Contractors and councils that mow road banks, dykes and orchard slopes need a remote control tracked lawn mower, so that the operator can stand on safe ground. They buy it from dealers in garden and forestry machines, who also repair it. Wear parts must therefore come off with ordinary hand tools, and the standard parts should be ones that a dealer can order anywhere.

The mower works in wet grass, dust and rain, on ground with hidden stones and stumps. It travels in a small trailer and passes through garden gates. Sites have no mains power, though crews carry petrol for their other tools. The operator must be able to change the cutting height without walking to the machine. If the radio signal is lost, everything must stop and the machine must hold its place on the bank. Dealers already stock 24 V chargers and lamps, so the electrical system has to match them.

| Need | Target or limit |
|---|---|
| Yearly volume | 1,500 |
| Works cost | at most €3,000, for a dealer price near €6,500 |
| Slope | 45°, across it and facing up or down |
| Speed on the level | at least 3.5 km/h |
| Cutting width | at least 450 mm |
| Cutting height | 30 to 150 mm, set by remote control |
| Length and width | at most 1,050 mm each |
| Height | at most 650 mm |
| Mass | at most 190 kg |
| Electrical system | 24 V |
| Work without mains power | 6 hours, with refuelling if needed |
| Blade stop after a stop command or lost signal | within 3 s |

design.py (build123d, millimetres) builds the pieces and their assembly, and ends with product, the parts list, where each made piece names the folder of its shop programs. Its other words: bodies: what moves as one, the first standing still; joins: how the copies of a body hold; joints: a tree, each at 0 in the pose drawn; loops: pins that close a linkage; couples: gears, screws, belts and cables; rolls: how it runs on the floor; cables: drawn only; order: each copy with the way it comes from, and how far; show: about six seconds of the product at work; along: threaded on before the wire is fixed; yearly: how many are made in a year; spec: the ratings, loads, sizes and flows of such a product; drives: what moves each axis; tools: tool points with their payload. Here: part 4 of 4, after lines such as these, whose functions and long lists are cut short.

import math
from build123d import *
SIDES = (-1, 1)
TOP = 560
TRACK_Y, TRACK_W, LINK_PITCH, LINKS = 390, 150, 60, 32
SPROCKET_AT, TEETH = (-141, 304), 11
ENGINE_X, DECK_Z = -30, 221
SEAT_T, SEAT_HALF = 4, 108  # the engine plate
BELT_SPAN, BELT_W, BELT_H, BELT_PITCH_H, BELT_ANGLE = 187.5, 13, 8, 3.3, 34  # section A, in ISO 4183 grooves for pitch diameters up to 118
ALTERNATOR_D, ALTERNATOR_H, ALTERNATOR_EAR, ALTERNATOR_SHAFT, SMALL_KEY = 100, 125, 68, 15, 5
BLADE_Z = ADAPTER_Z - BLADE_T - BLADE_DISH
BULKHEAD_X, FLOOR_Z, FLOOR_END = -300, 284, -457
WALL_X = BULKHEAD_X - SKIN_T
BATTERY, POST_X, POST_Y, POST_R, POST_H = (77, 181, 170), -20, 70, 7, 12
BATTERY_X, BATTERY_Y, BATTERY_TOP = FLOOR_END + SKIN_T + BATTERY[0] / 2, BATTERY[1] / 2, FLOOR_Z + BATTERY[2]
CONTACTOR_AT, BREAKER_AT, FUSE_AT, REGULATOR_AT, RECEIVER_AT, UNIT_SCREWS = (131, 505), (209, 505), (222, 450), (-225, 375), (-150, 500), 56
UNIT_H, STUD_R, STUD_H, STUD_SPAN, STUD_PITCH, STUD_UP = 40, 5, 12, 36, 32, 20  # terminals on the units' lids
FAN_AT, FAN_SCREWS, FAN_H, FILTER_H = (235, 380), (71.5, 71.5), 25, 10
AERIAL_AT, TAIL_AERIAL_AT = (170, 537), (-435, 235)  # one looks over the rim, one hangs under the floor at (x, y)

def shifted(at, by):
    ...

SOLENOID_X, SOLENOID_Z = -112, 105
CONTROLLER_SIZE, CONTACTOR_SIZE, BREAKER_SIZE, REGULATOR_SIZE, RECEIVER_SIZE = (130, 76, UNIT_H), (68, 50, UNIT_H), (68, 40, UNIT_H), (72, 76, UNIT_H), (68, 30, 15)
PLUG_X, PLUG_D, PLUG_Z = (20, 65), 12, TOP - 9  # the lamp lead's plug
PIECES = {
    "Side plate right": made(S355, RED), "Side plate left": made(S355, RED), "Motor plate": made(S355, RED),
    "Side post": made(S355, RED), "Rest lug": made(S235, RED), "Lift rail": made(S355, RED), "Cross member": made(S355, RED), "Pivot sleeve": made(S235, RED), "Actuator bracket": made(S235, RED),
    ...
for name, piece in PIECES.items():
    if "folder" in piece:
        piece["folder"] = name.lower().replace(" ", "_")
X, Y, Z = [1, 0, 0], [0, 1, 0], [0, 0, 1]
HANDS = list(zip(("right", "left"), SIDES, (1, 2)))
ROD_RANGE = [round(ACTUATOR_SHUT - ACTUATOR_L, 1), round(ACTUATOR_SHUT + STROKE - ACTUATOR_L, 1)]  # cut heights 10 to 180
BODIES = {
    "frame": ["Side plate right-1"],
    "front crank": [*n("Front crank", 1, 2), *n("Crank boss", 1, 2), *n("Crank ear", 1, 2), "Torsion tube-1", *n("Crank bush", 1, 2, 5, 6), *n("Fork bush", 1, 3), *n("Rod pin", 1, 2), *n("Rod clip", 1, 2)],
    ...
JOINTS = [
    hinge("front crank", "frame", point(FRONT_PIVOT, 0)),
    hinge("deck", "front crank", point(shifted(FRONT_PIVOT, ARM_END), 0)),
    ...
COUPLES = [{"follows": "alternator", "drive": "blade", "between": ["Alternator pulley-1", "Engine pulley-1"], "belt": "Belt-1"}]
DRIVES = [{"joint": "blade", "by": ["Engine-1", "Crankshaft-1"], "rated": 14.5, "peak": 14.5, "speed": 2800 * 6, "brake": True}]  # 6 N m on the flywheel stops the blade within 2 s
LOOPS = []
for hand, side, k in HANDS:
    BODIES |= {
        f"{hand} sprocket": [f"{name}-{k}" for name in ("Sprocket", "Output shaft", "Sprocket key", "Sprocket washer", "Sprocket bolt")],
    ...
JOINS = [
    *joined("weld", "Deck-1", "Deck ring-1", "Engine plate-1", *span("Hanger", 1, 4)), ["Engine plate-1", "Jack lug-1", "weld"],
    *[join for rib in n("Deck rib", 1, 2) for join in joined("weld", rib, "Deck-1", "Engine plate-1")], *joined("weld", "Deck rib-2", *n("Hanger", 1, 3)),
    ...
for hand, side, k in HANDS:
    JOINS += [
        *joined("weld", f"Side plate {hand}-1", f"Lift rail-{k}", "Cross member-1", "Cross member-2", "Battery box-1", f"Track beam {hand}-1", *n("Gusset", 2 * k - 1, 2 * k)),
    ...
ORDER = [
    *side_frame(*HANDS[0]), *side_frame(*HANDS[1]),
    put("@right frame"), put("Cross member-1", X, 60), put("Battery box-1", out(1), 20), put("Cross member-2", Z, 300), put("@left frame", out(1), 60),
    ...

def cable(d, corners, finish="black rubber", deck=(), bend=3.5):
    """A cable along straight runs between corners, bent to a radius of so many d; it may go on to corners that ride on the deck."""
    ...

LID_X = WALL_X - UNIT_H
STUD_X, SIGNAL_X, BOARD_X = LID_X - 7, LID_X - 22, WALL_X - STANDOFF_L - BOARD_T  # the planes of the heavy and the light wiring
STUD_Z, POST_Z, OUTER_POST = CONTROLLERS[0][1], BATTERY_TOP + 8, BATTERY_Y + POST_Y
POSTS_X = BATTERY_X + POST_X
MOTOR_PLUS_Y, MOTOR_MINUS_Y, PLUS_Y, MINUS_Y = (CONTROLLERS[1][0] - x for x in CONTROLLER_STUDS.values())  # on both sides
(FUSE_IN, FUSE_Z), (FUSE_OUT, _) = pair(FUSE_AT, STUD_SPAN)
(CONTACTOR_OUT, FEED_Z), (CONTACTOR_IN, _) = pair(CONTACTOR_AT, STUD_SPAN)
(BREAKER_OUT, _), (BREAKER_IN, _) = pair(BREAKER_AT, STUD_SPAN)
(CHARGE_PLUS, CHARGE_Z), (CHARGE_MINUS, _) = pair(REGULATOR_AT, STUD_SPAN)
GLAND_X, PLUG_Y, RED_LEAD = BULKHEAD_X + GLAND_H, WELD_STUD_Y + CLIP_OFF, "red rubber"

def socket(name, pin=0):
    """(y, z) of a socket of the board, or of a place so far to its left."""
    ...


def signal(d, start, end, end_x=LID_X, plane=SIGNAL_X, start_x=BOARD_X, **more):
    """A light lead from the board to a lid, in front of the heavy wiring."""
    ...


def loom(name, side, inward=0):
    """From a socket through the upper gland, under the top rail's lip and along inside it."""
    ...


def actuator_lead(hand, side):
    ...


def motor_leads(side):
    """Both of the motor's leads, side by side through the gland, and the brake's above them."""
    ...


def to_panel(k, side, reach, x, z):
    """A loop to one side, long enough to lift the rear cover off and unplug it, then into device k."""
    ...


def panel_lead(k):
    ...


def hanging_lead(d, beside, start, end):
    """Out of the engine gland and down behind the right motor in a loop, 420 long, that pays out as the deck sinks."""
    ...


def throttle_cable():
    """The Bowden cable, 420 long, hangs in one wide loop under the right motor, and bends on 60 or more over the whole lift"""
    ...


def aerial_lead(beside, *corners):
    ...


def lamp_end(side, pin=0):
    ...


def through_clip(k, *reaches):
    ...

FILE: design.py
ALTERNATOR_X, ENGINE_Z = ENGINE_X - BELT_SPAN, DECK_Z + SEAT_T

# Rails; none of them is joined to the frame
#   24 V, 107 A rated and 203 A peak: two 12 V batteries in series, 150 A breaker, 200 A contactor; 35 mm2, then 16 mm2 to each controller.
#   27.3 V, 55 A: alternator, three cores of 6 mm2, regulator, 10 mm2, 80 A fuse, the battery's side of the breaker. So an open breaker cuts
#   both sources off the drives, and the regulator keeps its battery. The charging port joins at the regulator, fused at 10 A.
#   24 V, 10 A: the breaker's fused tap to the board, 1.25 mm2; the main switch passes 1.4 A of it to coils, fan and the 5 V rail.
#   5 V, 0.5 A: the board's converter, for processor and receiver; 3.3 V from it for the accelerometer.
# Loads
#   Track motors, 52 A rated and 100 A peak: a controller each, which limits the current; two leads of 16 mm2. Brakes, 1 A: 2 x 0.75 mm2.
#   Controllers: speed, direction and enable from the drive sockets. There are no encoders. The speed is cut back while the rail is under 24 V.
#   Actuators, 2.1 A each, with their own end switches: relays K1 and K2; 2 x 1.25 mm2 in corrugated sleeve.
#   Lamps, 0.5 A: relay K3. Fan, 0.1 A, charge lamp, contactor coil, 0.3 A, and the blade brake's solenoid, 0.4 A, with K4: a transistor each.
#   Stop button: its break contact feeds, through the self-holding relay K5, the contactor, K1, K2, K4 and the solenoid. Pressed, it drops drives
#   and lift, the track and blade brakes fall in, and K4 shorts the ignition coil to the engine's block. Only the main switch, off and on, sets K5
#   again, and the processor then waits for centred sticks. It stops the same way on loss of signal or on tilt.
CABLES = [
    cable(11, [(POSTS_X, side * (BATTERY_Y - POST_Y - POST_R), POST_Z) for side in SIDES]),
    cable(11, [(POSTS_X, OUTER_POST + POST_R, POST_Z), (POSTS_X, BREAKER_IN, POST_Z), (LID_X - 40, BREAKER_IN, FEED_Z), (LID_X - STUD_H, BREAKER_IN, FEED_Z)], RED_LEAD),
    cable(11, [(STUD_X, BREAKER_OUT - STUD_R, FEED_Z), (STUD_X, CONTACTOR_IN + STUD_R, FEED_Z)], RED_LEAD),
    cable(8, [(STUD_X, CONTACTOR_OUT - 1, FEED_Z - STUD_R), (STUD_X, PLUS_Y + 1, STUD_Z + STUD_R)], RED_LEAD),
    cable(8, [(STUD_X, CONTACTOR_OUT - STUD_R, FEED_Z), (STUD_X, -PLUS_Y, FEED_Z), (STUD_X, -PLUS_Y, STUD_Z + STUD_R)], RED_LEAD),
    cable(11, [(POSTS_X + 2, POST_R - OUTER_POST, POST_Z + 2), (POSTS_X + 20, -MINUS_Y - 60, POST_Z + 20), (STUD_X, -MINUS_Y, POST_Z + 20), (STUD_X, -MINUS_Y, STUD_Z + STUD_R)]),
    cable(8, [(STUD_X, side * (MINUS_Y - STUD_R), STUD_Z) for side in SIDES]),
    cable(6.5, [(STUD_X, CHARGE_PLUS, CHARGE_Z - STUD_R), (STUD_X, CHARGE_PLUS, CHARGE_Z - 40), (STUD_X, FUSE_IN, CHARGE_Z - 40), (STUD_X, FUSE_IN, FUSE_Z - STUD_R)], RED_LEAD),
    cable(6.5, [(STUD_X, FUSE_OUT - 1, FUSE_Z + STUD_R), (STUD_X, BREAKER_IN + 1, FEED_Z - STUD_R)], RED_LEAD),
    cable(6.5, [(STUD_X, CHARGE_MINUS, CHARGE_Z + STUD_R), (STUD_X, CHARGE_MINUS, POST_Z), (POSTS_X, CHARGE_MINUS, POST_Z), (POSTS_X, -OUTER_POST - POST_R, POST_Z)]),
    hanging_lead(10, 0, lambda y, z: [(STUD_X, y, CHARGE_Z + STUD_UP + STUD_R), (STUD_X, y, z)],
                 [(ALTERNATOR_X, -100, ENGINE_Z + 112), (ALTERNATOR_X, 4 - ALTERNATOR_D / 2, ENGINE_Z + 112)]),
    *[hanging_lead(3, beside, lambda y, z: [(BOARD_X, *socket(name)), (SIGNAL_X - back, *socket(name)), (SIGNAL_X - back, y, z)],
                   [(ALTERNATOR_X - beside, -100 - 2 * back, ENGINE_Z + 122 + back), (ALTERNATOR_X + 35, -72, ENGINE_Z + 122 + back), *end])
      for name, beside, back, end in (("ignition", 6.7, 0, [(ENGINE_X - 76, -42, ENGINE_Z + 122)]),
                                      ("blade brake", -6.7, 4, [(ENGINE_X + SOLENOID_X + 10, -40, ENGINE_Z + SOLENOID_Z), (ENGINE_X + SOLENOID_X + 10, -13, ENGINE_Z + SOLENOID_Z)]))],
    throttle_cable(),
    *[lead for side in SIDES for lead in motor_leads(side)],
    *[actuator_lead(hand, side) for hand, side, _ in HANDS],
    cable(4, [*loom("lamps", 1, 6.6), (PLUG_X[0] - 14, PLUG_Y, PLUG_Z), (PLUG_X[0], PLUG_Y, PLUG_Z)]),
    cable(4, [(PLUG_X[1], PLUG_Y, PLUG_Z), (PLUG_X[1] + 6, PLUG_Y, PLUG_Z), *through_clip(1, 10, -12), *through_clip(2, 18, -12), *lamp_end(1, 2.2)]),
    cable(4, [*lamp_end(1, -2.2)[::-1], *through_clip(0, -60, 60), *lamp_end(-1)]),
    signal(3.5, socket("supply", 2), shifted(BREAKER_AT, (0, -12)), finish=RED_LEAD),
    signal(3.5, socket("supply", -2), (MINUS_Y, STUD_Z), LID_X - STUD_H, SIGNAL_X - 4),
    signal(3.6, socket("contactor"), shifted(CONTACTOR_AT, (0, -15)), plane=SIGNAL_X + 5),
    signal(3, socket("fan"), FAN_AT, WALL_X - FAN_H),
    *[signal(4, socket(f"{hand} drive"), (side * (PLUS_Y + MINUS_Y) / 2, STUD_Z), plane=SIGNAL_X + 4) for hand, side, _ in HANDS],
    signal(5, socket("receiver"), shifted(RECEIVER_AT, (20, 0)), WALL_X - RECEIVER_SIZE[2]),
    aerial_lead(0, (WALL_X - 8, *AERIAL_AT), (WALL_X - 30, *AERIAL_AT), (WALL_X - 30, AERIAL_AT[0] - 20, TOP - 10), (WALL_X - 30, RECEIVER_AT[0], TOP - 10)),
    aerial_lead(-20, (*TAIL_AERIAL_AT, FLOOR_Z + 8), (*TAIL_AERIAL_AT, FLOOR_Z + 35), (SIGNAL_X - 6, TAIL_AERIAL_AT[1], FLOOR_Z + 35), (SIGNAL_X - 6, RECEIVER_AT[0] - 20, FLOOR_Z + 35)),
    *[panel_lead(k) for k in (0, 1, 2, 3, 5)],
    cable(5, [(LID_X, REGULATOR_AT[0], CHARGE_Z), (SIGNAL_X - 9, REGULATOR_AT[0], CHARGE_Z), (SIGNAL_X - 9, REGULATOR_AT[0], 545), *to_panel(6, -1, 150, SIGNAL_X - 22, 545)]),
]

product = {
    "name": "Remote-controlled tracked slope mower",
    "yearly": 1500,
    "pieces": PIECES,
    "bodies": BODIES,
    "joins": JOINS,
    "joints": JOINTS,
    "loops": LOOPS,
    "couples": COUPLES,
    "drives": DRIVES,
    # It stands on 50 degrees across a slope or tail uphill. Nose uphill it would tip at 35 with the deck high, 43 with it low: the board's
    # accelerometer holds it to 1 km/h and 0.5 m/s2 beyond 20 that way, lets it only back down at 28, and stops engine and blade if it rears or rolls.
    "rolls": {"along": X, "wheels": []},  # it runs on its tracks, and no wheel touches the ground
    "tools": [{"on": "Blade-1", "at": [ENGINE_X, 0, BLADE_Z], "payload_kg": 0}],
    "cables": CABLES,
    "order": ORDER,
    "show": [
        {"move": {"right lift": -35, "left lift": -35, "blade": 1080}, "seconds": 1.5, "steady": True},
        {"move": {"roll": TEETH * LINK_PITCH, "right sprocket": 360, "left sprocket": 360, "blade": 3240}, "seconds": 3, "steady": True},
        {"move": {"right lift": ROD_RANGE[1], "left lift": ROD_RANGE[1], "blade": 4320}, "seconds": 1.5, "steady": True},
    ],
    "spec": {"size": [930, 940, 550], "grams": 156000, "volts": 24,
             "loads": [{"joint": "right sprocket", "newton_metres": 140}, {"joint": "right lift", "newtons": 1500}, {"joint": "blade", "newton_metres": 14.5}]},
}
